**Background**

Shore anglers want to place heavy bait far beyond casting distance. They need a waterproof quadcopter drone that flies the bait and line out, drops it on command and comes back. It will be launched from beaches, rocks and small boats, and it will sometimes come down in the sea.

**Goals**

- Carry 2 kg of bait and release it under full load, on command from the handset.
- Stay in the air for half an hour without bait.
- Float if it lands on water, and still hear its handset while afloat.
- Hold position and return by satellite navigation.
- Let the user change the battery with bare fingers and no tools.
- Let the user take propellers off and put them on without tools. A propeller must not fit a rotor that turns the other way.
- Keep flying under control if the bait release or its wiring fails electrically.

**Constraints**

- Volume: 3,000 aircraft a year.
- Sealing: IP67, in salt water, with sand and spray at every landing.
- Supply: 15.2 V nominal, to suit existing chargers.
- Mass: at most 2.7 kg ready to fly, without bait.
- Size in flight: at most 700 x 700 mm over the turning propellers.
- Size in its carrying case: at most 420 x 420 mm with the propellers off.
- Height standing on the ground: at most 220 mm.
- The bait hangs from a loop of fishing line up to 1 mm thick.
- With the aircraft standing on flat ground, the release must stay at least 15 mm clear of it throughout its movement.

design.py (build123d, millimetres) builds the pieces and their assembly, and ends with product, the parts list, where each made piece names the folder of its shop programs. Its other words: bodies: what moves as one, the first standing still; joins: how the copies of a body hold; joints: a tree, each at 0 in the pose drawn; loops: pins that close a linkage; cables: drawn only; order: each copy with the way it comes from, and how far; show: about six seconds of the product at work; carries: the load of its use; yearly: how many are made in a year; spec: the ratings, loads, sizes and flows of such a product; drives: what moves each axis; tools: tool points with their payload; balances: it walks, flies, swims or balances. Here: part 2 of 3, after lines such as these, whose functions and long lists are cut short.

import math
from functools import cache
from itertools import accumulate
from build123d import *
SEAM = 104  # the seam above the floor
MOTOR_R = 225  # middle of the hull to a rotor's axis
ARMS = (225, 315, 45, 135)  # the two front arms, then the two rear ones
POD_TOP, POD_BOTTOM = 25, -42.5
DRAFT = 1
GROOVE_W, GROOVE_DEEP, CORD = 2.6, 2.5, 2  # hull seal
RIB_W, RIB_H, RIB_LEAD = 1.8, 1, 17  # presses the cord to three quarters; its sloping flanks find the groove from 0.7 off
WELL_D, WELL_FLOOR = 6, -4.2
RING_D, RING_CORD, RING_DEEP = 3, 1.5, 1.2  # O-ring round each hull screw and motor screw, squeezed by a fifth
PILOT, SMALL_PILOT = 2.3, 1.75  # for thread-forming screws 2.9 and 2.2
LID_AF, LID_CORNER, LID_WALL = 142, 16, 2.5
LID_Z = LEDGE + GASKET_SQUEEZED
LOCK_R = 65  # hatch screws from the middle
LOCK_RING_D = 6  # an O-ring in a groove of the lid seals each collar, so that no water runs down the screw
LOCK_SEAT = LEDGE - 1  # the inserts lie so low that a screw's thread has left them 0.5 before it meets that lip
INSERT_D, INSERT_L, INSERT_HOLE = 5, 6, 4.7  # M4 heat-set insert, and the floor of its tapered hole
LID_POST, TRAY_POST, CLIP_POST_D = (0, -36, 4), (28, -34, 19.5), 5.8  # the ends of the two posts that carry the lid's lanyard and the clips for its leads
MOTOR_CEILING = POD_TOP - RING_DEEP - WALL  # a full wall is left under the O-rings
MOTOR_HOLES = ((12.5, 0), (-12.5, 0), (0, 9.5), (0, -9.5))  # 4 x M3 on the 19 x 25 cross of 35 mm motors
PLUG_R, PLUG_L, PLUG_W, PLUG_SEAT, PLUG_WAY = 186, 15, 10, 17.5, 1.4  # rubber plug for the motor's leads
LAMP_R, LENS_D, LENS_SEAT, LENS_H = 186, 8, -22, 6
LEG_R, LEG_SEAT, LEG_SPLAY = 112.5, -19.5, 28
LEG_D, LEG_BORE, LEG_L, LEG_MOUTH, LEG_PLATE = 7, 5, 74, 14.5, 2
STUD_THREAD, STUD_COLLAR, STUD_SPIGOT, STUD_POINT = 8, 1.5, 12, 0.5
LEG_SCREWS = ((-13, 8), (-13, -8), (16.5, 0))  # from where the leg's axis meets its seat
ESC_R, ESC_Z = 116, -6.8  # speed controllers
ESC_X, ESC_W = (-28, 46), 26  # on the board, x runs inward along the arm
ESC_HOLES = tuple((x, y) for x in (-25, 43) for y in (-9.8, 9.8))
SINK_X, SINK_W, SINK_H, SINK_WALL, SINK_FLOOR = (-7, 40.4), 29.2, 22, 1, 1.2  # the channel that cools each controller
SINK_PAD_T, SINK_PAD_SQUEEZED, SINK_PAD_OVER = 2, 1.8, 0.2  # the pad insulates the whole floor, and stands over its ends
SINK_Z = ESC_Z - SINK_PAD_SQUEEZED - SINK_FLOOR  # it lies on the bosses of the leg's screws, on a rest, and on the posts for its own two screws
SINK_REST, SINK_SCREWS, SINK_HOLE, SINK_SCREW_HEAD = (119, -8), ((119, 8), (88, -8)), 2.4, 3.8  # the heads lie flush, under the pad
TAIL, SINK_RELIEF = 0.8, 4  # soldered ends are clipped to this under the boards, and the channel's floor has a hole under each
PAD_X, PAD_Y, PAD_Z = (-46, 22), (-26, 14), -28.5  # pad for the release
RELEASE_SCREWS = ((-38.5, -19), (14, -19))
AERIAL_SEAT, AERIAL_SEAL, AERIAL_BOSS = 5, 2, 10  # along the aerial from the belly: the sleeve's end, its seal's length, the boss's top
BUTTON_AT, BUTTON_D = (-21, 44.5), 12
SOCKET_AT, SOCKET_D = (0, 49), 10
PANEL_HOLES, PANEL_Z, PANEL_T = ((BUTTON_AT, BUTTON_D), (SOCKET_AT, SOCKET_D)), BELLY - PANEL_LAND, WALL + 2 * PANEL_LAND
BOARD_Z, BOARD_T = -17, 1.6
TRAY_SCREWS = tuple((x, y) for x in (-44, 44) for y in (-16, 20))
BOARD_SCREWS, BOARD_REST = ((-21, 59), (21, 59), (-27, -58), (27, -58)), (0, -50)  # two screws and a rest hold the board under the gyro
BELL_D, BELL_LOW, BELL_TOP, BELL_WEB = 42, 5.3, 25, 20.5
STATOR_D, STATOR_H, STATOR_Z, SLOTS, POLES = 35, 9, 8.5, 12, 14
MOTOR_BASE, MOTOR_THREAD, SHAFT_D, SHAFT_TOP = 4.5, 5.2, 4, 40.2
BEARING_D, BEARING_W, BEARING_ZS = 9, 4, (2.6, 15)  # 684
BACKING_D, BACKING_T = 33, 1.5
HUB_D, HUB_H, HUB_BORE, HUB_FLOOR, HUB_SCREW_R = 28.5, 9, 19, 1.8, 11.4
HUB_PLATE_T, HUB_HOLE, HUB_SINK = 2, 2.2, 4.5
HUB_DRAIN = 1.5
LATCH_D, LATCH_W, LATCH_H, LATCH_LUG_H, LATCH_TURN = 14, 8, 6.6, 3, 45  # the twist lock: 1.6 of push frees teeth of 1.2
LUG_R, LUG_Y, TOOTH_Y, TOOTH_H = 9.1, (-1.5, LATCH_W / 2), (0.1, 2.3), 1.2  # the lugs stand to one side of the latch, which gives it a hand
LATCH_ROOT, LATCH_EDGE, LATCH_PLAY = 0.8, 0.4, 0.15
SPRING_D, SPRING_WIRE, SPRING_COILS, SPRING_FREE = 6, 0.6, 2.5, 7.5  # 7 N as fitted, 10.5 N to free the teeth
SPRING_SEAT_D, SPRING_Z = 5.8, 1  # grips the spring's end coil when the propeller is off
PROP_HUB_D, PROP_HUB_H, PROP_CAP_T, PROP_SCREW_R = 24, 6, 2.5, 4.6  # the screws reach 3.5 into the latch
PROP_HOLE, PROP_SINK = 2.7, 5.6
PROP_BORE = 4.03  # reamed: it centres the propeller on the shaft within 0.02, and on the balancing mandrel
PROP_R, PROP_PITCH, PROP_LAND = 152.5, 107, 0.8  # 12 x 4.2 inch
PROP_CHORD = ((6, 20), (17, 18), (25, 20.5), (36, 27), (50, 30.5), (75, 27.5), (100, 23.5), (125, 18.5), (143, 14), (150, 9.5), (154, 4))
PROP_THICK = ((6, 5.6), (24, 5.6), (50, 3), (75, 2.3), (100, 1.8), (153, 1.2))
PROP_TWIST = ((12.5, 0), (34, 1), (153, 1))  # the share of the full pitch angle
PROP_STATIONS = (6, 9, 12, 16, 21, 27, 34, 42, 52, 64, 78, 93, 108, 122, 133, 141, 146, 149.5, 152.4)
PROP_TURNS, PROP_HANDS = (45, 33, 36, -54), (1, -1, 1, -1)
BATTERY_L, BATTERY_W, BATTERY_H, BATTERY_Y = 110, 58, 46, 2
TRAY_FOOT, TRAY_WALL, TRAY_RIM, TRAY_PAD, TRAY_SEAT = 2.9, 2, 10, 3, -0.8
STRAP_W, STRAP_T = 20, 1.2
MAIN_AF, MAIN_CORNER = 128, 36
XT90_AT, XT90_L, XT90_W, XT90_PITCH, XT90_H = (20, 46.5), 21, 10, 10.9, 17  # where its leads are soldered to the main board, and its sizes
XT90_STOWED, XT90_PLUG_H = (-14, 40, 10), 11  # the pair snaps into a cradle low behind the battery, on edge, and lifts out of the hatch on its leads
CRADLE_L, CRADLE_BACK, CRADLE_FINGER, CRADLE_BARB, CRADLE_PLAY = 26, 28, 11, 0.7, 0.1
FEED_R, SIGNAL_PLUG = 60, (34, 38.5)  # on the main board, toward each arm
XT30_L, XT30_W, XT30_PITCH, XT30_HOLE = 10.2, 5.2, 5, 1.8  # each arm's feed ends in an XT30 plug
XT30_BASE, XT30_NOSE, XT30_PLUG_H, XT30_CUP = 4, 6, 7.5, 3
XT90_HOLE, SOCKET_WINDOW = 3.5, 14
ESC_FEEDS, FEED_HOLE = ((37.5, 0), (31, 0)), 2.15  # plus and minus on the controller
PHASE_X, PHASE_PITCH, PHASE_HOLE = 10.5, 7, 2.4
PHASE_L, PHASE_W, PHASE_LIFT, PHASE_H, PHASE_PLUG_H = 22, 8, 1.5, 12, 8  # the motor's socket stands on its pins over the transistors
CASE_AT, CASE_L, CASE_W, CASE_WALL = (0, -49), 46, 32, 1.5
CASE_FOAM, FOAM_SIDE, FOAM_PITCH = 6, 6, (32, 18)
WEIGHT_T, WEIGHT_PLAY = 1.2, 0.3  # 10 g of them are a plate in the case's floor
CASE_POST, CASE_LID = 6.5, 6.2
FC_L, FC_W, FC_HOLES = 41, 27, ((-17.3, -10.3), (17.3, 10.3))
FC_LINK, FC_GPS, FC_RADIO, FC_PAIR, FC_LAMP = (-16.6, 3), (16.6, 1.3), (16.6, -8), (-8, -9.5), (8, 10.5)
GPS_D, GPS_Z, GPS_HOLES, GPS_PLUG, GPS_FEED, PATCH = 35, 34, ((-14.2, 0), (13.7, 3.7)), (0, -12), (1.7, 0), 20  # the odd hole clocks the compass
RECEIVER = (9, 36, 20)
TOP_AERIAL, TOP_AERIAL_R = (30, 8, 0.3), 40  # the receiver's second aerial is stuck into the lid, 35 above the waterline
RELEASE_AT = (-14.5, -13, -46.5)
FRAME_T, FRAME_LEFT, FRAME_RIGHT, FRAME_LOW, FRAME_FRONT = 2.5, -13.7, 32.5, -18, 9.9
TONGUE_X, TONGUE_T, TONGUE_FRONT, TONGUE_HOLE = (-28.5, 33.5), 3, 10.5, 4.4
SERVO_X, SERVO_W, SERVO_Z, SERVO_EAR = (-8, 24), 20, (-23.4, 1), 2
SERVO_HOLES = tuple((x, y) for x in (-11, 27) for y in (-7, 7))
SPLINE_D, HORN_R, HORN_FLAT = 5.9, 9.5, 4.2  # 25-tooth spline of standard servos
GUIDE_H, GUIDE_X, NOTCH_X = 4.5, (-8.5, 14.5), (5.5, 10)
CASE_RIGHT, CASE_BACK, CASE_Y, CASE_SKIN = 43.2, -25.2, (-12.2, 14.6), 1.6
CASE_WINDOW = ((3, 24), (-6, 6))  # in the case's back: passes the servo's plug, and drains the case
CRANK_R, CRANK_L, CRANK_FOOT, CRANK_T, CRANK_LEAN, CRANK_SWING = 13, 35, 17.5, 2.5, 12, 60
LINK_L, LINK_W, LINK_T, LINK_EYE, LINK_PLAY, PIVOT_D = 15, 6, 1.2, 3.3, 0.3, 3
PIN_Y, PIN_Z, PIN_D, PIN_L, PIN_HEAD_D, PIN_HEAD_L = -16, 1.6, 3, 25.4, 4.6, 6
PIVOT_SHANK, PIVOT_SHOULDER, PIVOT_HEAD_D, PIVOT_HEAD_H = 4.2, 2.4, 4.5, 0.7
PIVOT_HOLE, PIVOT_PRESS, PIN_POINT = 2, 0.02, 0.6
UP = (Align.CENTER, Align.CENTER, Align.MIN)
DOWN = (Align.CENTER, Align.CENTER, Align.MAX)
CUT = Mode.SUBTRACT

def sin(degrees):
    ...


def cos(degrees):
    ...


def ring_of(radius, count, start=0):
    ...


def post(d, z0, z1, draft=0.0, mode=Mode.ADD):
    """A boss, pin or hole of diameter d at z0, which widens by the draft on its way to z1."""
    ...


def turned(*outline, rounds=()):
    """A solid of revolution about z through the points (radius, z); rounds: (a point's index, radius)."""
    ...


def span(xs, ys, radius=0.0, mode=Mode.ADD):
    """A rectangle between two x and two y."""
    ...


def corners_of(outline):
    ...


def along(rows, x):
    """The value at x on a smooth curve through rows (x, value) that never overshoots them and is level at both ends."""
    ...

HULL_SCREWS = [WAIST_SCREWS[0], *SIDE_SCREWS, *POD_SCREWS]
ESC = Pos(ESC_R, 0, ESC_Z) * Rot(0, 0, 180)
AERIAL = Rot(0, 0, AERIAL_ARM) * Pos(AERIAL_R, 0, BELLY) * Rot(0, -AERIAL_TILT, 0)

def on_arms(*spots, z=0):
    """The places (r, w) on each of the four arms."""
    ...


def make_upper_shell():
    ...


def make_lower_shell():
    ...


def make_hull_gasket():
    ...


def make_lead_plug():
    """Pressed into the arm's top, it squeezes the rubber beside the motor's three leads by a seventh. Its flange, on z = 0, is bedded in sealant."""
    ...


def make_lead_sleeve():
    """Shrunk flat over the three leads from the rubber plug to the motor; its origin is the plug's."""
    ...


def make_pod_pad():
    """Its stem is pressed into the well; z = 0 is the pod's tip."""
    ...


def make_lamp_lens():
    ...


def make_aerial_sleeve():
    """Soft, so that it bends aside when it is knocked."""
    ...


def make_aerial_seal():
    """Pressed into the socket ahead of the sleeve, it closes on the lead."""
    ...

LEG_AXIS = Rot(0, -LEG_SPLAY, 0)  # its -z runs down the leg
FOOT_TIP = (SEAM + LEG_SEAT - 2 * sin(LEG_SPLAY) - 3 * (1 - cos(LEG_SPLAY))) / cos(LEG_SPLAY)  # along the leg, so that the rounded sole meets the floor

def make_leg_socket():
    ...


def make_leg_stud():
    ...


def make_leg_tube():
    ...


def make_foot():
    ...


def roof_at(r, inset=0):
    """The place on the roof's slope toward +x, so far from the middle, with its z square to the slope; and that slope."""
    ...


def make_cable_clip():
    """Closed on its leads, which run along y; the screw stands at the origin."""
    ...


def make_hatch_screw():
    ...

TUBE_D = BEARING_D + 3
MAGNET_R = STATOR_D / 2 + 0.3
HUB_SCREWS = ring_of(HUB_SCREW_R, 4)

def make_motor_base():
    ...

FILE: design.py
def make_motor_stator():
    with BuildPart() as stator:
        with BuildSketch(Plane.XY.offset(STATOR_Z)):
            Circle(STATOR_D / 2)
            Circle(STATOR_D / 2 - 1.2, mode=CUT)
            with PolarLocations(STATOR_D / 2, SLOTS, 180 / SLOTS):
                Rectangle(4, 1.8, mode=CUT)
            with PolarLocations(12.5, SLOTS):
                Rectangle(9, 2.4)
            Circle(9)
            Circle(TUBE_D / 2, mode=CUT)
        extrude(amount=STATOR_H)
    return stator.part


def make_motor_windings():
    with BuildPart() as coils:
        with BuildSketch(Plane.YZ.offset(9.4)):
            with Locations((0, STATOR_Z + STATOR_H / 2)):
                RectangleRounded(4.6, STATOR_H + 4, 2)
                Rectangle(2.4, STATOR_H, mode=CUT)
        coil = extrude(amount=6.4, mode=Mode.PRIVATE)
        with PolarLocations(0, SLOTS):
            add(coil)
        with BuildSketch(Plane.XY.offset(STATOR_Z - 1.5)):  # the turns that run from coil to coil
            Circle(10.2)
            Circle(8, mode=CUT)
        extrude(amount=1)
    return coils.part


def make_motor_bearing():
    with BuildPart() as bearing:
        post(BEARING_D, 0, BEARING_W)
        post(SHAFT_D + 0.04, 0, BEARING_W, mode=CUT)
        for z in (0, BEARING_W - 0.3):  # shields
            with BuildSketch(Plane.XY.offset(z)):
                Circle(3.7)
                Circle(2.8, mode=CUT)
            extrude(amount=0.3, mode=CUT)
    return bearing.part


def make_motor_bell():
    r, s, clip, seat = BELL_D / 2, SHAFT_D / 2, BEARING_ZS[0] - 0.05, BEARING_ZS[1] + BEARING_W + 0.05
    with BuildPart() as bell:
        add(turned((0, 1), (s, 1), (s, clip - 0.65), (1.6, clip - 0.65), (1.6, clip), (s, clip), (s, seat), (2.8, seat), (4, BELL_WEB), (15, BELL_WEB), (15, 23), (16.2, 23),
                   (MAGNET_R + 2, 19), (MAGNET_R + 2, BELL_LOW), (r - 0.3, BELL_LOW), (r, BELL_LOW + 0.3), (r, 18.2), (r - 0.25, 18.5), (r, 18.8), (r, 19.8), (16.8, BELL_TOP),
                   (s, BELL_TOP), (s, SHAFT_TOP - 0.5), (s - 0.5, SHAFT_TOP), (0, SHAFT_TOP)))
        with BuildSketch(Plane.XY.offset(BELL_WEB - 0.2)):  # air windows in the shoulder
            with PolarLocations(19.6, 12, 15):
                RectangleRounded(6, 6.8, 1.6)
        extrude(amount=6, mode=CUT)
        with Locations(*HUB_SCREWS):
            post(2, BELL_WEB, BELL_TOP, mode=CUT)
    return bell.part


def make_motor_magnets():
    with BuildPart() as magnets:
        with BuildSketch(Plane.XY.offset(STATOR_Z - 1)):
            Circle(MAGNET_R + 2)
            Circle(MAGNET_R, mode=CUT)
            with PolarLocations(MAGNET_R, POLES):
                Rectangle(3.6, 1.4, mode=CUT)  # between the magnets, which a film of resin joins
        extrude(amount=STATOR_H + 2)
    return magnets.part


def make_motor_clip():
    with BuildPart() as clip:
        with BuildSketch():
            Circle(3.5)
            Circle(1.6, mode=CUT)
            with Locations((2.5, 0)):
                Rectangle(5, 2.7, mode=CUT)
        extrude(amount=0.6)
    return clip.part


def make_backing_plate():
    with BuildPart() as plate:
        with BuildSketch():
            Circle(BACKING_D / 2)
            Circle(4, mode=CUT)
            with Locations(*MOTOR_HOLES):
                Circle(1.7, mode=CUT)
        extrude(amount=BACKING_T)
    return plate.part


# ================================================================ twist lock and propellers

HUB_TOP = BELL_TOP + HUB_H
LATCH_Z = HUB_TOP - LATCH_LUG_H
PROP_Z = LATCH_Z + LATCH_H
LATCH_LEVELS = ((None, LATCH_H), (TOOTH_Y, LATCH_LUG_H + TOOTH_H), (LUG_Y, LATCH_LUG_H))  # bar, teeth and lugs, and their tops
SPRING_L = LATCH_Z - BELL_TOP - SPRING_Z
PROP_SCREWS = ring_of(PROP_SCREW_R, 2)
HUB_DRAINS = [Rot(0, 0, turn) * Pos(0, 0, HUB_FLOOR + HUB_DRAIN / 2 + 0.1) * Rot(0, 90, 0) for turn in (45, 225)]


def make_hub_base():
    with BuildPart() as base:
        post(HUB_D, 0, HUB_H)
        post(HUB_BORE, HUB_FLOOR, HUB_H, mode=CUT)
        chamfer(base.faces().sort_by(Axis.Z)[-1].outer_wire().edges(), 0.3)
        post(SPRING_SEAT_D, SPRING_Z, HUB_H, mode=CUT)
        post(SHAFT_D + 0.1, 0, HUB_H, mode=CUT)
        with Locations(*HUB_SCREWS):
            post(HUB_HOLE, 0, HUB_H, mode=CUT)
        with Locations(*HUB_DRAINS):
            post(HUB_DRAIN, HUB_BORE / 2 - 1, HUB_D / 2 + 1, mode=CUT)
    return base.part


def latch_outline(ys=None, play=0.0):
    """The latch from above: a bar with round ends and, between the two ys, a lug or tooth on each end."""
    r, half = LATCH_D / 2 + play, LATCH_W / 2 + play
    with BuildSketch() as outline:
        if ys:
            with PolarLocations(0, 2):
                span((0, 2 * LUG_R), (ys[0] - play, ys[1] + play))
            Circle(LUG_R + play, mode=Mode.INTERSECT)
        Circle(r)
        Rectangle(4 * LUG_R, 2 * half, mode=Mode.INTERSECT)
        roots = [v for v in outline.vertices() if abs(v.Y) < half - 0.01 and abs(math.hypot(v.X, v.Y) - r) < 0.01]
        corners = [(v.X, v.Y, 0) for v in outline.vertices() if v not in roots]
        if roots:
            fillet(roots, LATCH_ROOT - play)
        fillet([outline.vertices().sort_by_distance(corner)[0] for corner in corners], LATCH_EDGE + play)
    return outline.sketch


@cache
def make_hub_plate_ccw():
    """The lugs pass it an eighth of a turn ahead of their seat. The motor's drive turns the latch's flats against the keyway's sides, where its teeth
    rise into their notches. A latch of the other hand doesn't enter."""
    with BuildPart() as plate:
        post(HUB_D, 0, HUB_PLATE_T)
        with BuildSketch() as keyway:
            add(latch_outline(TOOTH_Y, LATCH_PLAY))
            add(latch_outline(LUG_Y, LATCH_PLAY), rotation=LATCH_TURN)
            fillet(corners_of(keyway.wire()), LATCH_EDGE)
        extrude(amount=HUB_PLATE_T, mode=CUT)
        with Locations(*((x, y, HUB_PLATE_T) for x, y in HUB_SCREWS)):
            CounterSinkHole(HUB_HOLE / 2, HUB_SINK / 2, counter_sink_angle=90)
    return plate.part


def make_hub_plate_cw():
    with BuildPart() as plate:
        add(make_hub_plate_ccw())
        mirror(about=Plane.XZ, mode=Mode.REPLACE)
    return plate.part


@cache
def make_latch_ccw():
    with BuildPart() as latch:
        for ys, top in LATCH_LEVELS:
            extrude(latch_outline(ys), amount=top, dir=(0, 0, 1))
        post(SHAFT_D + 0.1, 0, LATCH_H, mode=CUT)
        with Locations(*PROP_SCREWS):
            post(2.5, 0, LATCH_H, mode=CUT)  # M2.5
    return latch.part


def make_latch_cw():
    with BuildPart() as latch:
        add(make_latch_ccw())
        mirror(about=Plane.XZ, mode=Mode.REPLACE)
    return latch.part


def make_hub_spring():
    with BuildPart() as spring:
        post(SPRING_D, 0, SPRING_L)
        post(SPRING_D - 2 * SPRING_WIRE, 0, SPRING_L, mode=CUT)
    return spring.part


def blade_line(r, side):
    """Points from the leading to the trailing edge at radius r: on the blade's back (1), its face (-1) or midway (0)."""
    chord, thick, share = along(PROP_CHORD, r), along(PROP_THICK, r), along(PROP_TWIST, max(r, PROP_TWIST[0][0]))
    pitch, rise = share * math.degrees(math.atan(PROP_PITCH / (2 * math.pi * r))), 1.5 * (r / PROP_R) ** 2 * share
    points = []
    for u in (0, 0.06, 0.18, 0.36, 0.58, 0.8, 1):
        z = PROP_HUB_H / 2 + rise + chord * ((0.2 - u) * sin(pitch) + 0.13 * share * u * (1 - u))
        fat = PROP_LAND / 2 + (thick - PROP_LAND) / 2 * 3.1 * u ** 0.65 * (1 - u)
        points.append(Vector(r, chord * cos(pitch) * (0.5 - 0.12 * share - u), z + side * fat))
    return points


def blade_curve(points):
    return Edge.make_spline(points, parameters=[0, 0.06, 0.18, 0.36, 0.58, 0.8, 1])


@cache
def make_propeller_ccw():
    sections = []
    for r in PROP_STATIONS:
        back, face = blade_line(r, 1), blade_line(r, -1)
        sections.append(Face(Wire([blade_curve(back), Edge.make_line(back[-1], face[-1]), blade_curve(face), Edge.make_line(face[0], back[0])])))
    with BuildPart() as propeller:
        blade = loft(sections, mode=Mode.PRIVATE)
        post(PROP_HUB_D, 0, PROP_HUB_H)
        add([blade, blade.mirror(Plane.XZ).mirror(Plane.YZ)])
        post(PROP_BORE, 0, PROP_HUB_H, mode=CUT)
        with Locations(*PROP_SCREWS):
            post(PROP_HOLE, 0, PROP_HUB_H, mode=CUT)
    return propeller.part


def make_propeller_cw():
    with BuildPart() as propeller:
        add(make_propeller_ccw())
        mirror(about=Plane.XZ, mode=Mode.REPLACE)
    return propeller.part


def make_propeller_cap():
    with BuildPart() as cap:
        post(PROP_HUB_D, 0, PROP_CAP_T)
        with Locations(*((x, y, PROP_CAP_T) for x, y in PROP_SCREWS)):
            CounterSinkHole(PROP_HOLE / 2, PROP_SINK / 2, counter_sink_angle=90)
    return cap.part


# ================================================================ battery and electronics

BOARD_TOP = BOARD_Z + BOARD_T
TRAY_Z = BOARD_TOP + TRAY_FOOT
TRAY_L, TRAY_W = BATTERY_L + 2 * TRAY_WALL + 1.5, BATTERY_W + 2 * TRAY_WALL + 1.5
TRAY_HOLES = [(x, y - BATTERY_Y) for x, y in TRAY_SCREWS]
XT90_PINS = [(x, 0) for x in (-XT90_PITCH / 2, XT90_PITCH / 2)]
XT30_PINS = [(x, 0) for x in (-XT30_PITCH / 2, XT30_PITCH / 2)]
FEEDS = [Rot(0, 0, arm) * Pos(FEED_R, 0) * Rot(0, 0, -90) for arm in ARMS]  # the sockets on the main board
PHASE_PINS = [(k * PHASE_PITCH, 0) for k in (1, 0, -1)]
ESC_PHASES = [(PHASE_X + x, y) for x, y in PHASE_PINS]
SINK_HOLES = [(ESC_R - r, -w) for r, w in SINK_SCREWS]
CASE_Z = BOARD_TOP + CASE_FOAM
CASE_SPLIT = CASE_POST + BOARD_T
CRADLE_Y, CRADLE_SEAT = XT90_STOWED[1] - BATTERY_Y, XT90_STOWED[2] - XT90_L / 2 - TRAY_Z  # on the tray
CRADLE_LOW, CRADLE_CATCH = CRADLE_SEAT - TRAY_WALL, CRADLE_SEAT + XT90_L + CRADLE_PLAY + CRADLE_BARB
CRADLE_FRONT, CRADLE_REAR = (CRADLE_Y + side * (XT90_W / 2 + CRADLE_PLAY) for side in (-1, 1))


def toward_arm(spot, arm):
    """A place on the main board, mirrored into that arm's corner."""
    return math.copysign(spot[0], cos(arm)), math.copysign(spot[1], sin(arm))


def make_main_board():
    with BuildPart() as board:
        with BuildSketch() as outline:
            Rectangle(MAIN_AF, MAIN_AF)
            chamfer(outline.vertices(), MAIN_CORNER)
            with Locations(*TRAY_SCREWS, *BOARD_SCREWS):
                Circle(1.6, mode=CUT)
            with Locations(SOCKET_AT, BUTTON_AT):
                Circle(SOCKET_WINDOW / 2, mode=CUT)
            with Locations(*((XT90_AT[0] + x, XT90_AT[1]) for x, _ in XT90_PINS)):
                Circle(XT90_HOLE / 2, mode=CUT)
            with Locations(*(at * Pos(*pin) for at in FEEDS for pin in XT30_PINS)):
                Circle(XT30_HOLE / 2, mode=CUT)
        extrude(amount=BOARD_T)
    return board.part


def small_board(outline, screws, *wires):
    """wires: (diameter, places) of the holes that leads are soldered into."""
    with BuildPart() as board:
        extrude(outline, amount=BOARD_T)
        for d, spots in ((2.4, screws), *wires):
            with Locations(*spots):
                post(d, 0, BOARD_T, mode=CUT)
    return board.part


def make_speed_controller():
    with BuildSketch() as outline:
        span(ESC_X, (-ESC_W / 2, ESC_W / 2), 2)
    return small_board(outline.sketch, ESC_HOLES, (FEED_HOLE, ESC_FEEDS), (PHASE_HOLE, ESC_PHASES))


def sink_channel():
    """A length of extruded channel; the controller lies in it."""
    with BuildPart() as sink:
        with BuildSketch(Plane.YZ.offset(SINK_X[0])) as section:
            span((-SINK_W / 2, SINK_W / 2), (0, SINK_H))
            span((SINK_WALL - SINK_W / 2, SINK_W / 2 - SINK_WALL), (SINK_FLOOR, SINK_H + 2), 0.5, CUT)
            fillet(section.vertices().group_by(Axis.Y)[0], SINK_WALL)
        extrude(amount=SINK_X[1] - SINK_X[0])
    return sink.part


def make_heat_sink():
    with BuildPart() as sink:
        add(sink_channel())
        with Locations(*ESC_FEEDS, *ESC_PHASES):
            post(SINK_RELIEF, 0, SINK_FLOOR, mode=CUT)
        with Locations(*((x, y, SINK_FLOOR) for x, y in SINK_HOLES)):
            CounterSinkHole(SINK_HOLE / 2, SINK_SCREW_HEAD / 2, counter_sink_angle=90)
    return sink.part


def make_thermal_pad():
    with BuildPart() as pad:
        with BuildSketch():
            span((SINK_X[0] - SINK_PAD_OVER, SINK_X[1] + SINK_PAD_OVER), (-ESC_W / 2, ESC_W / 2), 1.5)
        extrude(amount=SINK_PAD_T)
    return pad.part


def make_feed_socket():
    """XT30, female, so that the live side is shrouded."""
    with BuildPart() as socket:
        extrude(keyed_outline(XT30_L, XT30_W), amount=XT30_BASE)
        extrude(Pos(0, 0, XT30_BASE) * keyed_outline(XT30_L, XT30_W, 0.65), amount=XT30_NOSE)
        chamfer(socket.faces().sort_by(Axis.Z)[-1].edges(), 0.3)
        with Locations(*XT30_PINS):
            post(1.98, XT30_BASE, XT30_BASE + XT30_NOSE, mode=CUT)
            post(XT30_HOLE - 0.1, 0, -BOARD_T - TAIL)
    return socket.part


def make_feed_plug():
    with BuildPart() as plug:
        extrude(keyed_outline(XT30_L, XT30_W), amount=XT30_PLUG_H)
        extrude(keyed_outline(XT30_L, XT30_W, 0.6), amount=XT30_NOSE + 0.2, mode=CUT)
        with Locations(*XT30_PINS):
            post(2, 1, XT30_PLUG_H)
            post(3.4, XT30_PLUG_H, XT30_PLUG_H + XT30_CUP)  # solder cup, in its shrink sleeve
    return plug.part


def make_motor_socket():
    with BuildPart() as socket:
        extrude(Pos(0, 0, PHASE_LIFT) * keyed_outline(PHASE_L, PHASE_W), amount=PHASE_H)
        extrude(Pos(0, 0, PHASE_LIFT + PHASE_H) * keyed_outline(PHASE_L, PHASE_W, 0.9), amount=-8, mode=CUT)
        with Locations(*PHASE_PINS):
            post(3.5, 0, PHASE_LIFT + PHASE_H - 1.5)
            post(PHASE_HOLE - 0.1, 0, -BOARD_T - TAIL)
    return socket.part


def make_motor_plug():
    with BuildPart() as plug:
        extrude(keyed_outline(PHASE_L, PHASE_W), amount=PHASE_PLUG_H)
        extrude(keyed_outline(PHASE_L, PHASE_W, 0.95), amount=-7.5)
        chamfer(plug.faces().sort_by(Axis.Z)[0].edges(), 0.4)
        with Locations(*PHASE_PINS):
            post(3.48, -7.5, -1, mode=CUT)
    return plug.part


def make_flight_board():
    return small_board(RectangleRounded(FC_L, FC_W, 2), FC_HOLES)


def make_satellite_board():
    return small_board(Circle(GPS_D / 2), GPS_HOLES, (1, [GPS_FEED]))


def make_patch_aerial():
    with BuildPart() as patch:
        with BuildSketch():
            RectangleRounded(PATCH, PATCH, 2)
        extrude(amount=4)
        with Locations((0, 0, 4)):
            Box(PATCH - 5, PATCH - 5, 0.1, align=UP)
        with Locations(GPS_FEED):
            post(0.8, 0, -BOARD_T - 0.8)
    return patch.part


def make_controller_case():
    with BuildPart() as case:
        with BuildSketch(Plane.XY.offset(CASE_SPLIT)):
            RectangleRounded(CASE_L, CASE_W, 4)
        extrude(amount=-CASE_SPLIT, taper=DRAFT)
        with BuildSketch(Plane.XY.offset(CASE_SPLIT)):
            RectangleRounded(CASE_L - 2 * CASE_WALL, CASE_W - 2 * CASE_WALL, 4 - CASE_WALL)
        extrude(amount=CASE_WALL - CASE_SPLIT, taper=DRAFT, mode=CUT)
        with Locations(*FC_HOLES, *((-x, y) for x, y in FC_HOLES)):
            post(4.2, CASE_POST, CASE_WALL, DRAFT)
        with Locations(*FC_HOLES, *((-x, y) for x, y in FC_HOLES)):
            post(SMALL_PILOT, CASE_POST, CASE_WALL, mode=CUT)
    return case.part


def make_controller_weight():
    """It lies in the case's floor, between the four posts."""
    inset, (x, y) = 2 * (CASE_WALL + WEIGHT_PLAY), FC_HOLES[1]
    with BuildPart() as weight:
        with BuildSketch() as outline:
            Rectangle(CASE_L - inset, 2 * (y - 2.2 - WEIGHT_PLAY))
            Rectangle(2 * (x - 2.2 - WEIGHT_PLAY), CASE_W - inset)
            fillet(outline.vertices(), 2)
        extrude(amount=WEIGHT_T)
    return weight.part


@cache
def cover_skin():
    with BuildPart() as skin:
        with BuildSketch():
            RectangleRounded(CASE_L, CASE_W, 4)
        extrude(amount=CASE_LID, taper=DRAFT)
        fillet(skin.faces().sort_by(Axis.Z)[-1].edges(), 1.2)
        with Locations(*FC_HOLES):
            post(4.6, 2, CASE_LID, DRAFT, CUT)
            post(2.4, 0, 2, mode=CUT)
        with BuildSketch(Plane.XY.offset(CASE_LID - CASE_WALL - 0.5)):  # over the plugs, the pairing button and the lamp
            for (x, y), length in ((FC_LINK, 13.6), (((FC_GPS[0], (FC_GPS[1] + FC_RADIO[1]) / 2 + 0.7)), 17.4)):
                with Locations((x, y)):
                    RectangleRounded(6, length, 1)
            with Locations(FC_PAIR, FC_LAMP):
                Circle(1.5)
        extrude(amount=CASE_WALL + 1, mode=CUT)
    return skin.part


@cache
def cover_room():
    with BuildPart() as room:
        with BuildSketch():
            RectangleRounded(CASE_L - 2 * CASE_WALL, CASE_W - 2 * CASE_WALL, 4 - CASE_WALL)
        extrude(amount=CASE_LID - CASE_WALL, taper=DRAFT)
        with Locations(*FC_HOLES):
            post(6.6, 0, CASE_LID, DRAFT, CUT)
    return room.part


def make_controller_cover():
    with BuildPart() as cover:
        add(cover_skin())
        add(cover_room(), mode=CUT)
    return cover.part


def make_controller_foam():
    with BuildPart() as foam:
        with BuildSketch():
            RectangleRounded(FOAM_SIDE, FOAM_SIDE, 1.5)
        extrude(amount=CASE_FOAM)
    return foam.part


def drafted(section, length, low):
    """An upright plate of that section in y and z, so long at its foot, with draft on its ends."""
    with BuildPart() as plate:
        with BuildSketch(Plane.YZ):
            Polygon(*section, align=None)
        extrude(amount=length, both=True)
        with BuildSketch(Plane.XY.offset(low)):
            Rectangle(length, 2 * TRAY_W)
        extrude(amount=BATTERY_H, taper=0.6, mode=Mode.INTERSECT)
    return plate.part


def cradle_window():
    """Under the finger's barb, for the steel that forms it."""
    with BuildPart() as window:
        with BuildSketch(Plane.XY.offset(CRADLE_LOW)):
            span((-CRADLE_FINGER / 2 - 0.4, CRADLE_FINGER / 2 + 0.4), (CRADLE_Y + 1.5, CRADLE_REAR + 0.25))
        extrude(amount=CRADLE_CATCH - CRADLE_LOW, taper=0.6)
    return window.part

def plug_cradle():
    """A back that bridges the strap's gap, a shelf, and a sprung finger whose barb slopes both ways: about 4 N free the plugs."""
    front, rear, low, seat, catch = CRADLE_FRONT, CRADLE_REAR, CRADLE_LOW, CRADLE_SEAT, CRADLE_CATCH
    end, barb = rear + 2.7, rear - CRADLE_PLAY - CRADLE_BARB
    with BuildPart() as cradle:
        add(drafted([(front - 2.6, 0), (front - 0.8, 0), (front, low), (end, low), (end - 0.02, seat), (front, seat), (front - 0.2, CRADLE_BACK), (front - 2, CRADLE_BACK)], CRADLE_L, 0))
        add(drafted([(rear - 0.5, low), (end, low), (end - 0.8, catch + 3), (rear + 0.4, catch + 3), (rear - 0.5, catch)], CRADLE_FINGER, low))
        add(cradle_window(), mode=CUT)
        add(drafted([(rear + 0.5, catch - CRADLE_BARB - 0.6), (rear + 0.4, catch + 3), (barb, catch + 0.5), (barb, catch)], CRADLE_FINGER, low))
    return cradle.part


def make_battery_tray():
    """Its floor's underside is z = 0. The tall end carries the receiver, the rear wall the cradle for the battery's plugs, the front wall the post for the lid's leads."""
    tall = RECEIVER[2] + 3
    with BuildPart() as tray:
        with BuildSketch():
            RectangleRounded(TRAY_L, TRAY_W, 8)
        extrude(amount=tall, taper=0.6)
        with BuildSketch(Plane.XY.offset(TRAY_WALL)):
            RectangleRounded(TRAY_L - 2 * TRAY_WALL - 0.6, TRAY_W - 2 * TRAY_WALL - 0.6, 8 - TRAY_WALL)
        extrude(amount=tall, taper=-0.6, mode=CUT)
        with BuildSketch(Plane.XZ):
            Polygon((-TRAY_L, TRAY_RIM), (TRAY_L / 2 - 16, TRAY_RIM), (TRAY_L / 2 - 8, tall), (-TRAY_L, tall), align=None)
        extrude(amount=TRAY_W, both=True, mode=CUT)
        with BuildSketch():  # gaps for the strap, and windows
            with GridLocations(0, BATTERY_W + 10, 1, 2):
                Rectangle(STRAP_W + 2, 10)
            with GridLocations(50, 0, 2, 1):
                RectangleRounded(20, 36, 4)
        extrude(amount=tall, taper=-DRAFT, mode=CUT)
        with Locations(*TRAY_HOLES):
            post(9.4, 0, -TRAY_FOOT, -DRAFT)
            post(6, TRAY_SEAT, TRAY_WALL, DRAFT, CUT)  # the screws' heads lie below the floor
            post(3.2, -TRAY_FOOT, TRAY_WALL, mode=CUT)
        add(plug_cradle())
        with Locations(TRAY_POST):
            post(CLIP_POST_D, 0, -TRAY_POST[2], 0.6)
            post(PILOT, 0, -7, mode=CUT)
            post(3, -9, -TRAY_POST[2], 0.6, CUT)  # cored from below
    return tray.part


def make_battery_pad():
    with BuildPart() as pad:
        with BuildSketch():
            RectangleRounded(BATTERY_L - 2, BATTERY_W - 4, 5)
        extrude(amount=TRAY_PAD)
    return pad.part


def make_battery():
    with BuildPart() as pack:
        with BuildSketch():
            RectangleRounded(BATTERY_L, BATTERY_W, 7)
        extrude(amount=BATTERY_H)
        fillet(pack.edges().filter_by(Plane.XY), 3)
    return pack.part


def make_battery_strap():
    high = TRAY_WALL + TRAY_PAD + BATTERY_H
    with BuildPart() as strap:
        with BuildSketch(Plane.YZ) as loop:
            with Locations((0, high / 2)):
                Rectangle(BATTERY_W, high)
            fillet(loop.vertices().group_by(Axis.Y)[-1], 3)
            inside = loop.face()
            offset(amount=STRAP_T)
            add(inside, mode=CUT)
            with Locations((0, high + 1.5 * STRAP_T)):  # the end that lies on its hooks
                Rectangle(BATTERY_W - 24, STRAP_T)
        extrude(amount=STRAP_W / 2, both=True)
    return strap.part


def keyed_outline(length, width, inset=0):
    """Of a power plug, whose two bevelled corners are its key."""
    with BuildSketch() as outline:
        Rectangle(length - 2 * inset, width - 2 * inset)
        chamfer(outline.vertices().group_by(Axis.X)[-1], 0.28 * width - 0.6 * inset)
    return outline.sketch


def make_battery_socket():
    with BuildPart() as socket:
        extrude(keyed_outline(XT90_L, XT90_W), amount=XT90_H)
        extrude(Pos(0, 0, XT90_H - 10) * keyed_outline(XT90_L, XT90_W, 1), amount=10, mode=CUT)
        with Locations(*XT90_PINS):
            post(4.5, XT90_H - 10, XT90_H - 1.5)
    return socket.part


def make_battery_plug():
    with BuildPart() as plug:
        extrude(keyed_outline(XT90_L, XT90_W), amount=XT90_PLUG_H)
        extrude(keyed_outline(XT90_L, XT90_W, 1.05), amount=-9.5)
        with Locations(*XT90_PINS):
            post(4.48, -9.5, -1, mode=CUT)
    return plug.part


def make_receiver():
    with BuildPart() as receiver:
        Box(*RECEIVER, align=(Align.MIN, Align.CENTER, Align.MIN))
        fillet(receiver.edges().filter_by(Axis.X), 2)
    return receiver.part


def make_top_aerial():
    with BuildPart() as aerial:
        Box(*TOP_AERIAL, align=DOWN)
        with Locations((0, 0, -TOP_AERIAL[2])):  # the lead's solder joint
            Box(4, 3, 1.5, align=DOWN)
    return aerial.part


def make_receiver_tape():
    with BuildPart() as tape:
        with BuildSketch():
            RectangleRounded(RECEIVER[2] - 4, RECEIVER[1] - 4, 2)
        extrude(amount=1)
    return tape.part


def make_power_button():
    with BuildPart() as body:
        add(turned((0, -18), (5, -18), (5, -12), (6, -12), (6, 0.8), (7.2, 0.8), (7.2, 0), (8, 0), (8, 1.2), (7.2, 2), (4.6, 2), (4.6, -2.1), (0, -2.1)))
        with Locations((-2.5, 0, -18), (2.5, 0, -18)):
            Box(0.5, 2.2, 5, align=DOWN)
    return body.part


def make_power_button_cap():
    with BuildPart() as cap:
        post(9, -0.5, 2.3)
        fillet(cap.edges().sort_by(Axis.Z)[-1], 0.25)
    return cap.part


def panel_nut(thread, flats):
    with BuildPart() as nut:
        with BuildSketch():
            RegularPolygon(flats / 2, 6, major_radius=False)
            Circle(thread / 2, mode=CUT)
        extrude(amount=2.5)
    return nut.part


def make_power_button_nut():
    return panel_nut(BUTTON_D, 14)


def make_belly_socket_nut():
    return panel_nut(SOCKET_D, 12)


def make_belly_socket():
    with BuildPart() as socket:  # M8 A-coded, IEC 61076-2-104
        add(turned((0, -12), (5, -12), (5, 0.8), (6.2, 0.8), (6.2, 0), (7, 0), (7, 2.6), (6.6, 3), (4, 3), (4, -4), (2.7, -4), (2.7, 2.5), (0, 2.5)))
        with Locations(*ring_of(1.7, 3, 30)):
            post(1.4, -12, -15)
            post(1.04, 2.5, -3, mode=CUT)
    return socket.part


def make_release_plug():
    with BuildPart() as plug:  # z = 0 is the socket's mouth; the lead leaves along x
        add(turned((2.8, -6), (3.2, -6), (3.2, 3.6), (4.5, 3.6), (4.5, 12.5), (0, 12.5), (0, 0), (2.8, 0), rounds=((4, 2.5),)))
        with Locations(Pos(0, 0, 8) * Rot(0, 90, 0)):
            post(8, 0, 13, -6)
        with Locations(*ring_of(1.7, 3, 30)):
            post(1, 0, -5)
    return plug.part


def make_release_plug_ring():
    with BuildPart() as ring:
        post(8, -6, 0)
        with BuildSketch():
            Circle(5)
            with PolarLocations(5, 18):
                Rectangle(0.7, 0.7, mode=CUT)
        extrude(amount=3.5)
        post(6.5, -6, 3.5, mode=CUT)
    return ring.part


# ================================================================ bait release

FRAME_TOP = PAD_Z - RELEASE_AT[2]
CRANK_Z = FRAME_FRONT - CRANK_T
LINK_Z = GUIDE_H + LINK_PLAY
CRANK_PIN = (CRANK_R * sin(CRANK_LEAN), -CRANK_R * cos(CRANK_LEAN))
TONGUE_HOLES = [(x - RELEASE_AT[0], RELEASE_AT[1] - y) for x, y in RELEASE_SCREWS]
EARS_Z = -FRAME_T - SERVO_EAR
LEAD_Z = SERVO_Z[0] + 3.4


def pin_at(swing):
    """Where the pin's pivot stands when the crank has swung so many degrees from shut."""
    return CRANK_R * sin(CRANK_LEAN - swing) - math.sqrt(LINK_L ** 2 - (PIN_Y + CRANK_R * cos(CRANK_LEAN - swing)) ** 2)


def release_frame_blank():
    back = Plane.XY.offset(-FRAME_T)
    with BuildPart() as frame:
        with BuildSketch(back) as wall:
            span((FRAME_LEFT, FRAME_RIGHT), (FRAME_LOW, FRAME_TOP - 1), 2)
        extrude(amount=FRAME_T, taper=DRAFT)
        with BuildSketch(back):  # tongue for the two screws into the belly
            span(TONGUE_X, (FRAME_TOP - TONGUE_T - 0.07, FRAME_TOP + 1), 0.8)
        extrude(amount=FRAME_T + TONGUE_FRONT, taper=0.55)
        split(bisect_by=Plane.XZ.offset(-FRAME_TOP), keep=Keep.TOP)
        with BuildSketch(back) as block:  # the pin's guide
            Polygon((-20, -3.5), (-20, -20.5), (0, -23.5), (GUIDE_X[1], -22.5), (GUIDE_X[1], -11), (-9.5, -11), (FRAME_LEFT + 0.3, -9), (FRAME_LEFT + 0.3, -3.5), align=None)
            fillet(block.vertices(), 1.2)
        extrude(amount=FRAME_T + GUIDE_H, taper=DRAFT)
        with BuildSketch(Plane.XY.offset(PIN_Z - PIN_HEAD_D / 2 - 0.3)):  # track for the pin's head
            span((-24, GUIDE_X[0]), (PIN_Y - PIN_HEAD_D / 2 - 0.3, PIN_Y + PIN_HEAD_D / 2 + 0.3), 0.5)
        extrude(amount=GUIDE_H + 2, taper=-DRAFT, mode=CUT)
        with BuildSketch(back):  # cored from behind
            span((-7, 3.5), (-21.4, -19.2), 0.8)
            span((-18.2, -15.2), (-11.8, -5.3), 0.8)
        extrude(amount=FRAME_T + GUIDE_H - 2, taper=DRAFT, mode=CUT)
        with BuildSketch(back):  # notch for the line
            span(NOTCH_X, (-30, PIN_Y + 3), 1.5)
        extrude(amount=FRAME_T + GUIDE_H, taper=-DRAFT, mode=CUT)
        with BuildSketch(back):
            span((SERVO_X[0] - 0.2, SERVO_X[1] + 0.2), (-SERVO_W / 2 - 0.2, SERVO_W / 2 + 0.2), 1)
            with Locations(*SERVO_HOLES):
                Circle(1.2)
        extrude(amount=FRAME_T, mode=CUT)
    return frame.part


def make_release_frame():
    with BuildPart() as frame:
        add(release_frame_blank())
        with Locations(Pos(0, PIN_Y, PIN_Z) * Rot(0, 90, 0)):
            post(PIN_D + 0.1, GUIDE_X[0] - 1, FRAME_RIGHT + 1, mode=CUT)
        with Locations(*(Pos(x, FRAME_TOP, z) * Rot(90, 0, 0) for x, z in TONGUE_HOLES)):
            post(TONGUE_HOLE, 0, TONGUE_T + 0.5, mode=CUT)
    return frame.part


CASE_WEB = SERVO_HOLES[-1][0] + 2.9  # the wall between the servo and the pocket for its lead


@cache
def servo_case_skin():
    with BuildPart() as skin:
        with BuildSketch(Plane.XY.offset(-FRAME_T)):
            span((FRAME_LEFT, CASE_RIGHT), CASE_Y, 2)
        extrude(amount=CASE_BACK + FRAME_T, taper=0.6)
        with BuildSketch(Plane.XY.offset(CASE_BACK)):
            span((CASE_WEB + CASE_SKIN - 0.2, CASE_RIGHT - CASE_SKIN), (CASE_Y[0] + CASE_SKIN, CASE_Y[1] - CASE_SKIN), 0.8)
        extrude(amount=-CASE_BACK - FRAME_T - CASE_SKIN, taper=0.6, mode=CUT)
        with BuildSketch(Plane.XY.offset(CASE_BACK)):  # slots for the lead
            span((CASE_WINDOW[0][1] - 1, CASE_WEB + 4), (-2, 2.6))
            span((CASE_RIGHT - 4, CASE_RIGHT + 1), (0, 6.5))
        extrude(amount=LEAD_Z + 2 - CASE_BACK, taper=3, mode=CUT)
        with BuildSketch(Plane.XY.offset(CASE_BACK)):  # the plug goes through here, and the lead is then laid into its slots
            span(*CASE_WINDOW, 1.5)
        extrude(amount=CASE_SKIN + 0.5, taper=3, mode=CUT)
    return skin.part


@cache
def servo_case_room():
    with BuildPart() as room:
        with BuildSketch(Plane.XY.offset(-FRAME_T)):
            span((FRAME_LEFT + CASE_SKIN, CASE_WEB), (CASE_Y[0] + CASE_SKIN, CASE_Y[1] - CASE_SKIN), 0.8)
        extrude(amount=CASE_BACK + FRAME_T + CASE_SKIN, taper=0.6)
        with BuildSketch(Plane.XY.offset(-FRAME_T)):  # the servo's ear lies in this wall
            span((FRAME_LEFT - 0.5, SERVO_X[0]), (-SERVO_W / 2 - 0.2, SERVO_W / 2 + 0.2))
        extrude(amount=-SERVO_EAR)
        with BuildSketch(Plane.XY.offset(EARS_Z)):
            for x, y in SERVO_HOLES:
                with Locations((x + math.copysign(1.5, x), y)):
                    SlotOverall(7.4, 4.4)
        extrude(amount=CASE_BACK, taper=-0.6, mode=CUT)
        with Locations(*SERVO_HOLES):
            post(SMALL_PILOT + 0.1, EARS_Z, EARS_Z - 8)
    return room.part


def make_servo_case():
    with BuildPart() as case:
        add(servo_case_skin())
        add(servo_case_room(), mode=CUT)
    return case.part


def make_servo():
    with BuildPart() as servo:
        with BuildSketch(Plane.XY.offset(SERVO_Z[0])):
            span(SERVO_X, (-SERVO_W / 2, SERVO_W / 2), 1)
        extrude(amount=SERVO_Z[1] - SERVO_Z[0])
        with BuildSketch(Plane.XY.offset(EARS_Z)):
            span((SERVO_X[0] - 5.5, SERVO_X[1] + 5.5), (-SERVO_W / 2, SERVO_W / 2), 1)
            with Locations(*SERVO_HOLES):
                Circle(1.2, mode=CUT)
        extrude(amount=SERVO_EAR)
        post(14, SERVO_Z[1], SERVO_Z[1] + 1.5)
        with Locations((10, 0)):  # cover of the middle gear
            post(11, SERVO_Z[1], SERVO_Z[1] + 1.5)
        post(SPLINE_D + 0.1, SERVO_Z[1] + 1.5, -5, mode=CUT)
    return servo.part


def make_servo_output():
    with BuildPart() as output:
        post(SPLINE_D, -5, CRANK_Z - 1)
        post(3, CRANK_Z, 0, mode=CUT)
    return output.part


def make_servo_horn():
    with BuildPart() as horn:
        with BuildSketch(Plane.XY.offset(CRANK_Z)):
            Circle(HORN_R)
            span((HORN_FLAT, 2 * HORN_R), (-HORN_R, HORN_R), mode=CUT)  # the flat drives the crank
        extrude(amount=-2.3)
        post(2 * HORN_FLAT - 0.2, CRANK_Z, SERVO_Z[1] + 1.9)
        post(SPLINE_D, CRANK_Z - 1, 0, mode=CUT)
        post(3.2, CRANK_Z, 0, mode=CUT)
    return horn.part


def make_crank():
    """It hangs along -y; z = 0 is its back. The lug lies against the horn's flat, and the hooked foot swings clear as the pin opens."""
    with BuildPart() as crank:
        with BuildSketch() as outline:
            Polygon((-4, 5), (-3.8, -CRANK_L), (CRANK_FOOT, -CRANK_L), (CRANK_FOOT, 8.5 - CRANK_L), (CRANK_FOOT - 6, 8.5 - CRANK_L), (CRANK_FOOT - 7.5, 7 - CRANK_L),
                    (3.8, 7 - CRANK_L), (3.8, -10), (7.2, -6.5), (7.2, 5), align=None)
            fillet(outline.vertices(), 2.2)
            Circle(1.6, mode=CUT)
        extrude(amount=CRANK_T)
        with BuildSketch():
            span((HORN_FLAT + 0.05, 6.6), (-5.6, 4.2), 0.4)
        extrude(amount=-2)
        with Locations((0, -CRANK_R)):
            post(5, 0, LINK_Z + LINK_T + LINK_PLAY - CRANK_Z)
            post(PIVOT_D, 0, LINK_Z - CRANK_Z)
    return crank.part


def make_link():
    with BuildPart() as link:
        with BuildSketch():
            with Locations((LINK_L / 2, 0)):
                SlotCenterToCenter(LINK_L, LINK_W)
            with Locations((0, 0), (LINK_L, 0)):
                Circle(LINK_EYE / 2, mode=CUT)
        extrude(amount=LINK_T)
    return link.part


def make_release_pin():
    h, r, end = PIN_HEAD_D / 2, PIN_D / 2, PIN_HEAD_L / 2
    with BuildPart() as pin:
        add(turned((0, -end), (h, -end), (h, end), (r, end), (r, PIN_L - PIN_POINT), (r - PIN_POINT, PIN_L), (0, PIN_L)))
        with Locations(Rot(0, 90, 0)):
            post(PIVOT_HOLE, -h, h, mode=CUT)
    return pin.part


def make_pivot():
    """Its knurled shank is pressed into the pin's head up to the shoulder, which is z = 0."""
    r, top = (PIVOT_HOLE + PIVOT_PRESS) / 2, PIVOT_SHOULDER + PIVOT_HEAD_H
    with BuildPart() as pivot:
        add(turned((0, -PIVOT_SHANK), (r - 0.3, -PIVOT_SHANK), (r, 0.3 - PIVOT_SHANK), (r, 0), (PIVOT_D / 2, 0), (PIVOT_D / 2, PIVOT_SHOULDER),
                   (PIVOT_HEAD_D / 2, PIVOT_SHOULDER), (PIVOT_HEAD_D / 2, top), (0, top)))
    return pivot.part


# ================================================================ standard parts

def hex_socket(flats, top, depth):
    with BuildSketch(Plane.XY.offset(top - depth)) as socket:
        RegularPolygon(flats / 2, 6, major_radius=False)
    extrude(socket.sketch, amount=depth, mode=CUT)


def tapping_screw(d, length):
    head, high = 1.9 * d, 0.83 * d
    with BuildPart() as screw:
        add(turned((0, -length), (0.1 * d, -length), (d / 2, 0.8 * d - length), (d / 2, 0), (head / 2, 0), (head / 2, 0.55 * high), (0.33 * head, high), (0, high)))
        with Locations((0, 0, high), Pos(0, 0, high) * Rot(0, 0, 90)):
            Box(d, 0.24 * d, 0.6 * high, align=DOWN, mode=CUT)
    return screw.part


def countersunk_tapping_screw(d, length, head):
    with BuildPart() as screw:
        add(turned((0, -length), (0.1 * d, -length), (d / 2, 0.8 * d - length), (d / 2, (d - head) / 2), (head / 2, 0), (0, 0)))
        with Locations((0, 0), Rot(0, 0, 90)):
            Box(0.8 * d, 0.2 * d, 0.4 * d, align=DOWN, mode=CUT)
    return screw.part


def button_screw(d, length):
    head, high = 1.9 * d, 0.55 * d
    with BuildPart() as screw:
        add(turned((0, -length), (0.38 * d, -length), (d / 2, 0.12 * d - length), (d / 2, 0), (head / 2, 0), (head / 2, 0.15 * high), (0.39 * head, 0.65 * high), (0.24 * head, high), (0, high)))
        hex_socket(d / 2 + 0.5, high, 0.35 * d)
    return screw.part


def countersunk_screw(d, length):
    with BuildPart() as screw:
        add(turned((0, -length), (0.4 * d, -length), (d / 2, 0.1 * d - length), (d / 2, -0.62 * d), (1.12 * d, 0), (0, 0)))
        hex_socket(0.62 * d, 0, 0.38 * d)
    return screw.part


def o_ring(bore, cord):
    with BuildPart() as ring:
        Torus((bore + cord) / 2, cord / 2)
    return ring.part


def make_insert():
    with BuildPart() as insert:
        post(INSERT_D, 0, -INSERT_L)
        post(4, 0, -INSERT_L, mode=CUT)
    return insert.part


def make_lamp():
    with BuildPart() as lamp:
        add(turned((0, 0), (1.9, 0), (1.9, 1), (1.5, 1), (1.5, 5.16), (0, 5.16), rounds=((4, 1.35),)))
        with Locations((-1.25, 0), (1.25, 0)):
            Box(0.5, 0.5, 4, align=DOWN)
    return lamp.part


# ================================================================ places

HULL = Pos(0, 0, SEAM)
FLIP = Rot(180, 0, 0)
PODS = [HULL * at for at in on_arms((MOTOR_R, 0), z=POD_TOP)]
ROTORS = [pod * Rot(0, 0, turn - arm) for pod, arm, turn in zip(PODS, ARMS, PROP_TURNS)]
CCW_ROTORS, CW_ROTORS = ([at for at, hand in zip(ROTORS, PROP_HANDS) if hand == way] for way in (1, -1))
SEATS = [HULL * at for at in on_arms((LEG_R, 0), z=LEG_SEAT)]
LEGS = [seat * LEG_AXIS for seat in SEATS]
ESCS = [HULL * Rot(0, 0, arm) * ESC for arm in ARMS]
PHASE_SOCKETS = [esc * Pos(PHASE_X, 0, BOARD_T) for esc in ESCS]
LENSES = [HULL * at for at in on_arms((LAMP_R, 0), z=LENS_SEAT)]
LID = HULL * Pos(0, 0, LID_Z)
GPS = LID * Pos(0, 0, GPS_Z) * FLIP  # parts downward, patch upward
ROOF = LID * Rot(0, 0, ARMS[1]) * roof_at(TOP_AERIAL_R, LID_WALL)[0]
XT90 = HULL * Plane(XT90_STOWED, x_dir=(0, 0, -1), z_dir=(1, 0, 0)).location
FEED_SOCKETS = [HULL * Pos(0, 0, BOARD_TOP) * at for at in FEEDS]
CASE = HULL * Pos(*CASE_AT, CASE_Z)
TRAY = HULL * Pos(0, BATTERY_Y, TRAY_Z)
CLIPS = [TRAY * Pos(*TRAY_POST) * Rot(0, 0, 90), LID * Pos(*LID_POST) * FLIP]
RADIO = TRAY * Pos(TRAY_L / 2 + 0.8, 0, 3)
BUTTON = HULL * Pos(*BUTTON_AT, PANEL_Z) * FLIP
SOCKET = HULL * Pos(*SOCKET_AT, PANEL_Z) * FLIP
RELEASE = HULL * Pos(*RELEASE_AT) * Rot(90, 0, 0)
CRANK = RELEASE * Rot(0, 0, CRANK_LEAN)
LINK_TURN = math.degrees(math.atan2(PIN_Y - CRANK_PIN[1], pin_at(0) - CRANK_PIN[0]))
PIN = RELEASE * Pos(pin_at(0), PIN_Y, PIN_Z)

if __name__ == "__main__":
    motor_base, stator, windings, bearing = make_motor_base(), make_motor_stator(), make_motor_windings(), make_motor_bearing()
    bell, magnets, clip = make_motor_bell(), make_motor_magnets(), make_motor_clip()
    backing_plate, lead_plug, lead_sleeve, pod_pad = make_backing_plate(), make_lead_plug(), make_lead_sleeve(), make_pod_pad()
    hub_base, spring, propeller_cap = make_hub_base(), make_hub_spring(), make_propeller_cap()
    hub_plate_ccw, hub_plate_cw, latch_ccw, latch_cw = make_hub_plate_ccw(), make_hub_plate_cw(), make_latch_ccw(), make_latch_cw()
    heat_sink, thermal_pad, motor_socket, motor_plug, foam = make_heat_sink(), make_thermal_pad(), make_motor_socket(), make_motor_plug(), make_controller_foam()
    propeller_ccw, propeller_cw = make_propeller_ccw(), make_propeller_cw()
    leg_socket, leg_stud, leg_tube, foot = make_leg_socket(), make_leg_stud(), make_leg_tube(), make_foot()
    speed_controller, lens, lamp, insert, hatch_screw = make_speed_controller(), make_lamp_lens(), make_lamp(), make_insert(), make_hatch_screw()
    long_screw, leg_screw, board_screw = tapping_screw(2.9, 13), tapping_screw(2.9, 9.5), tapping_screw(2.9, 8)
    small_screw, servo_screw, screw_ring = tapping_screw(2.2, 8), tapping_screw(2.2, 9.5), o_ring(RING_D, RING_CORD)
    motor_screw, release_screw = button_screw(3, 10), button_screw(4, 8)
    hub_screw, propeller_screw, sink_screw = countersunk_screw(2, 14), countersunk_screw(2.5, 12), countersunk_tapping_screw(2.2, 6.5, SINK_SCREW_HEAD)
    feed_socket, feed_plug, cable_clip, hatch_ring = make_feed_socket(), make_feed_plug(), make_cable_clip(), o_ring(LOCK_RING_D, RING_CORD)
    assembly = Compound(children=[
        HULL * make_lower_shell(),  # Lower shell-1
        HULL * make_upper_shell(),  # Upper shell-1
        HULL * Pos(0, 0, (-GROOVE_DEEP - RIB_H) / 2) * Rot(0, 0, 45) * make_hull_gasket(),  # Hull gasket-1
        *[HULL * at * screw_ring for at in on_arms(*HULL_SCREWS, z=-RING_DEEP / 2)],  # Screw ring
        *[HULL * at * FLIP * long_screw for at in on_arms(*HULL_SCREWS, z=WELL_FLOOR)],  # Hull screw
        *[HULL * at * pod_pad for at in on_arms((MOTOR_R, 0), z=POD_BOTTOM)],  # Pod pad
        *[HULL * Pos(x, y, LOCK_SEAT) * insert for x, y in ring_of(LOCK_R, 4)],  # Insert
        *[HULL * Pos(x, y, PAD_Z) * FLIP * insert for x, y in RELEASE_SCREWS],  # Insert
        *[at * lens for at in LENSES],  # Lamp lens
        *[at * Pos(0, 0, 2.2) * FLIP * lamp for at in LENSES[:2]],  # Front lamp
        *[at * Pos(0, 0, 2.2) * FLIP * lamp for at in LENSES[2:]],  # Rear lamp
        HULL * AERIAL * make_aerial_sleeve(),  # Aerial sleeve-1
        HULL * AERIAL * Pos(0, 0, AERIAL_SEAT) * make_aerial_seal(),  # Aerial seal-1
        BUTTON * make_power_button(),  # Power button-1
        BUTTON * make_power_button_cap(),  # Power button cap-1
        BUTTON * Pos(0, 0, 0.4) * o_ring(BUTTON_D, 1),  # Power button ring-1
        BUTTON * Pos(0, 0, -PANEL_T) * FLIP * make_power_button_nut(),  # Power button nut-1
        SOCKET * make_belly_socket(),  # Belly socket-1
        SOCKET * Pos(0, 0, 0.4) * o_ring(SOCKET_D, 1),  # Belly socket ring-1
        SOCKET * Pos(0, 0, -PANEL_T) * FLIP * make_belly_socket_nut(),  # Belly socket nut-1
        *[at * leg_socket for at in SEATS],  # Leg socket
        *[at * Pos(r, w, -LEG_PLATE) * FLIP * leg_screw for at in SEATS for r, w in LEG_SCREWS],  # Leg screw
        *[at * Pos(0, 0, -LEG_MOUTH) * leg_stud for at in LEGS],  # Leg stud
        *[at * Pos(0, 0, -LEG_MOUTH - STUD_COLLAR) * leg_tube for at in LEGS],  # Leg tube
        *[at * Pos(0, 0, -FOOT_TIP) * foot for at in LEGS],  # Foot
        *[HULL * at * lead_plug for at in on_arms((PLUG_R, 0), z=PLUG_SEAT)],  # Lead plug
        *[HULL * at * lead_sleeve for at in on_arms((PLUG_R, 0), z=PLUG_SEAT)],  # Lead sleeve
        *[at * Pos(r, w, -RING_DEEP / 2) * screw_ring for at in PODS for r, w in MOTOR_HOLES],  # Motor ring
        *[at * Pos(0, 0, MOTOR_CEILING - POD_TOP - BACKING_T) * backing_plate for at in PODS],  # Backing plate
        *[at * Pos(r, w, MOTOR_CEILING - POD_TOP - BACKING_T) * FLIP * motor_screw for at in PODS for r, w in MOTOR_HOLES],  # Motor screw
        *[at * motor_base for at in PODS],  # Motor base
        *[at * stator for at in PODS],  # Motor stator
        *[at * windings for at in PODS],  # Motor windings
        *[at * Pos(0, 0, z) * bearing for at in PODS for z in BEARING_ZS],  # Motor bearing
        *[at * bell for at in ROTORS],  # Motor bell
        *[at * magnets for at in ROTORS],  # Motor magnets
        *[at * Pos(0, 0, BEARING_ZS[0] - 0.65) * clip for at in ROTORS],  # Motor clip
        *[at * Pos(0, 0, BELL_TOP) * hub_base for at in ROTORS],  # Hub base
        *[at * Pos(0, 0, BELL_TOP + SPRING_Z) * spring for at in ROTORS],  # Hub spring
        *[at * Pos(0, 0, LATCH_Z) * latch_ccw for at in CCW_ROTORS],  # Latch CCW
        *[at * Pos(0, 0, LATCH_Z) * latch_cw for at in CW_ROTORS],  # Latch CW
        *[at * Pos(0, 0, HUB_TOP) * hub_plate_ccw for at in CCW_ROTORS],  # Hub plate CCW
        *[at * Pos(0, 0, HUB_TOP) * hub_plate_cw for at in CW_ROTORS],  # Hub plate CW
        *[at * Pos(x, y, HUB_TOP + HUB_PLATE_T) * hub_screw for at in ROTORS for x, y in HUB_SCREWS],  # Hub screw
        *[at * Pos(0, 0, PROP_Z) * propeller_ccw for at in CCW_ROTORS],  # Propeller CCW
        *[at * Pos(0, 0, PROP_Z) * propeller_cw for at in CW_ROTORS],  # Propeller CW
        *[at * Pos(0, 0, PROP_Z + PROP_HUB_H) * propeller_cap for at in ROTORS],  # Propeller cap
        *[at * Pos(x, y, PROP_Z + PROP_HUB_H + PROP_CAP_T) * propeller_screw for at in ROTORS for x, y in PROP_SCREWS],  # Propeller screw
        *[at * Pos(0, 0, SINK_Z - ESC_Z) * heat_sink for at in ESCS],  # Heat sink
        *[at * Pos(x, y, -SINK_PAD_SQUEEZED) * sink_screw for at in ESCS for x, y in SINK_HOLES],  # Sink screw
        *[at * Pos(0, 0, -(SINK_PAD_T + SINK_PAD_SQUEEZED) / 2) * thermal_pad for at in ESCS],  # Thermal pad
        *[at * speed_controller for at in ESCS],  # Speed controller
        *[at * motor_socket for at in PHASE_SOCKETS],  # Motor socket
        *[at * Pos(0, 0, PHASE_LIFT + PHASE_H) * motor_plug for at in PHASE_SOCKETS],  # Motor plug
        *[at * Pos(x, y, BOARD_T) * small_screw for at in ESCS for x, y in ESC_HOLES],  # Small screw
        HULL * Pos(0, 0, BOARD_Z) * make_main_board(),  # Main board-1
        *[HULL * Pos(x, y, BOARD_TOP) * board_screw for x, y in BOARD_SCREWS],  # Board screw
        *[at * feed_socket for at in FEED_SOCKETS],  # Feed socket
        *[at * Pos(0, 0, XT30_BASE) * feed_plug for at in FEED_SOCKETS],  # Feed plug
        XT90 * make_battery_socket(),  # Battery socket-1
        XT90 * Pos(0, 0, XT90_H) * make_battery_plug(),  # Battery plug-1
        TRAY * make_battery_tray(),  # Battery tray-1
        *[TRAY * Pos(x, y, TRAY_SEAT) * leg_screw for x, y in TRAY_HOLES],  # Tray screw
        TRAY * Pos(0, 0, TRAY_WALL) * make_battery_pad(),  # Battery pad-1
        TRAY * Pos(0, 0, TRAY_WALL + TRAY_PAD) * make_battery(),  # Battery-1
        TRAY * make_battery_strap(),  # Battery strap-1
        RADIO * make_receiver(),  # Receiver-1
        RADIO * Pos(0, 0, RECEIVER[2] / 2) * Rot(0, -90, 0) * make_receiver_tape(),  # Receiver tape-1
        *[CASE * Pos(0, 0, -CASE_FOAM) * at * foam for at in GridLocations(*FOAM_PITCH, 2, 2)],  # Controller foam
        CASE * make_controller_case(),  # Controller case-1
        CASE * Pos(0, 0, CASE_WALL) * make_controller_weight(),  # Controller weight-1
        CASE * Pos(0, 0, CASE_POST) * make_flight_board(),  # Flight board-1
        CASE * Pos(0, 0, CASE_SPLIT) * make_controller_cover(),  # Controller cover-1
        *[CASE * Pos(x, y, CASE_SPLIT + 2) * small_screw for x, y in FC_HOLES],  # Small screw
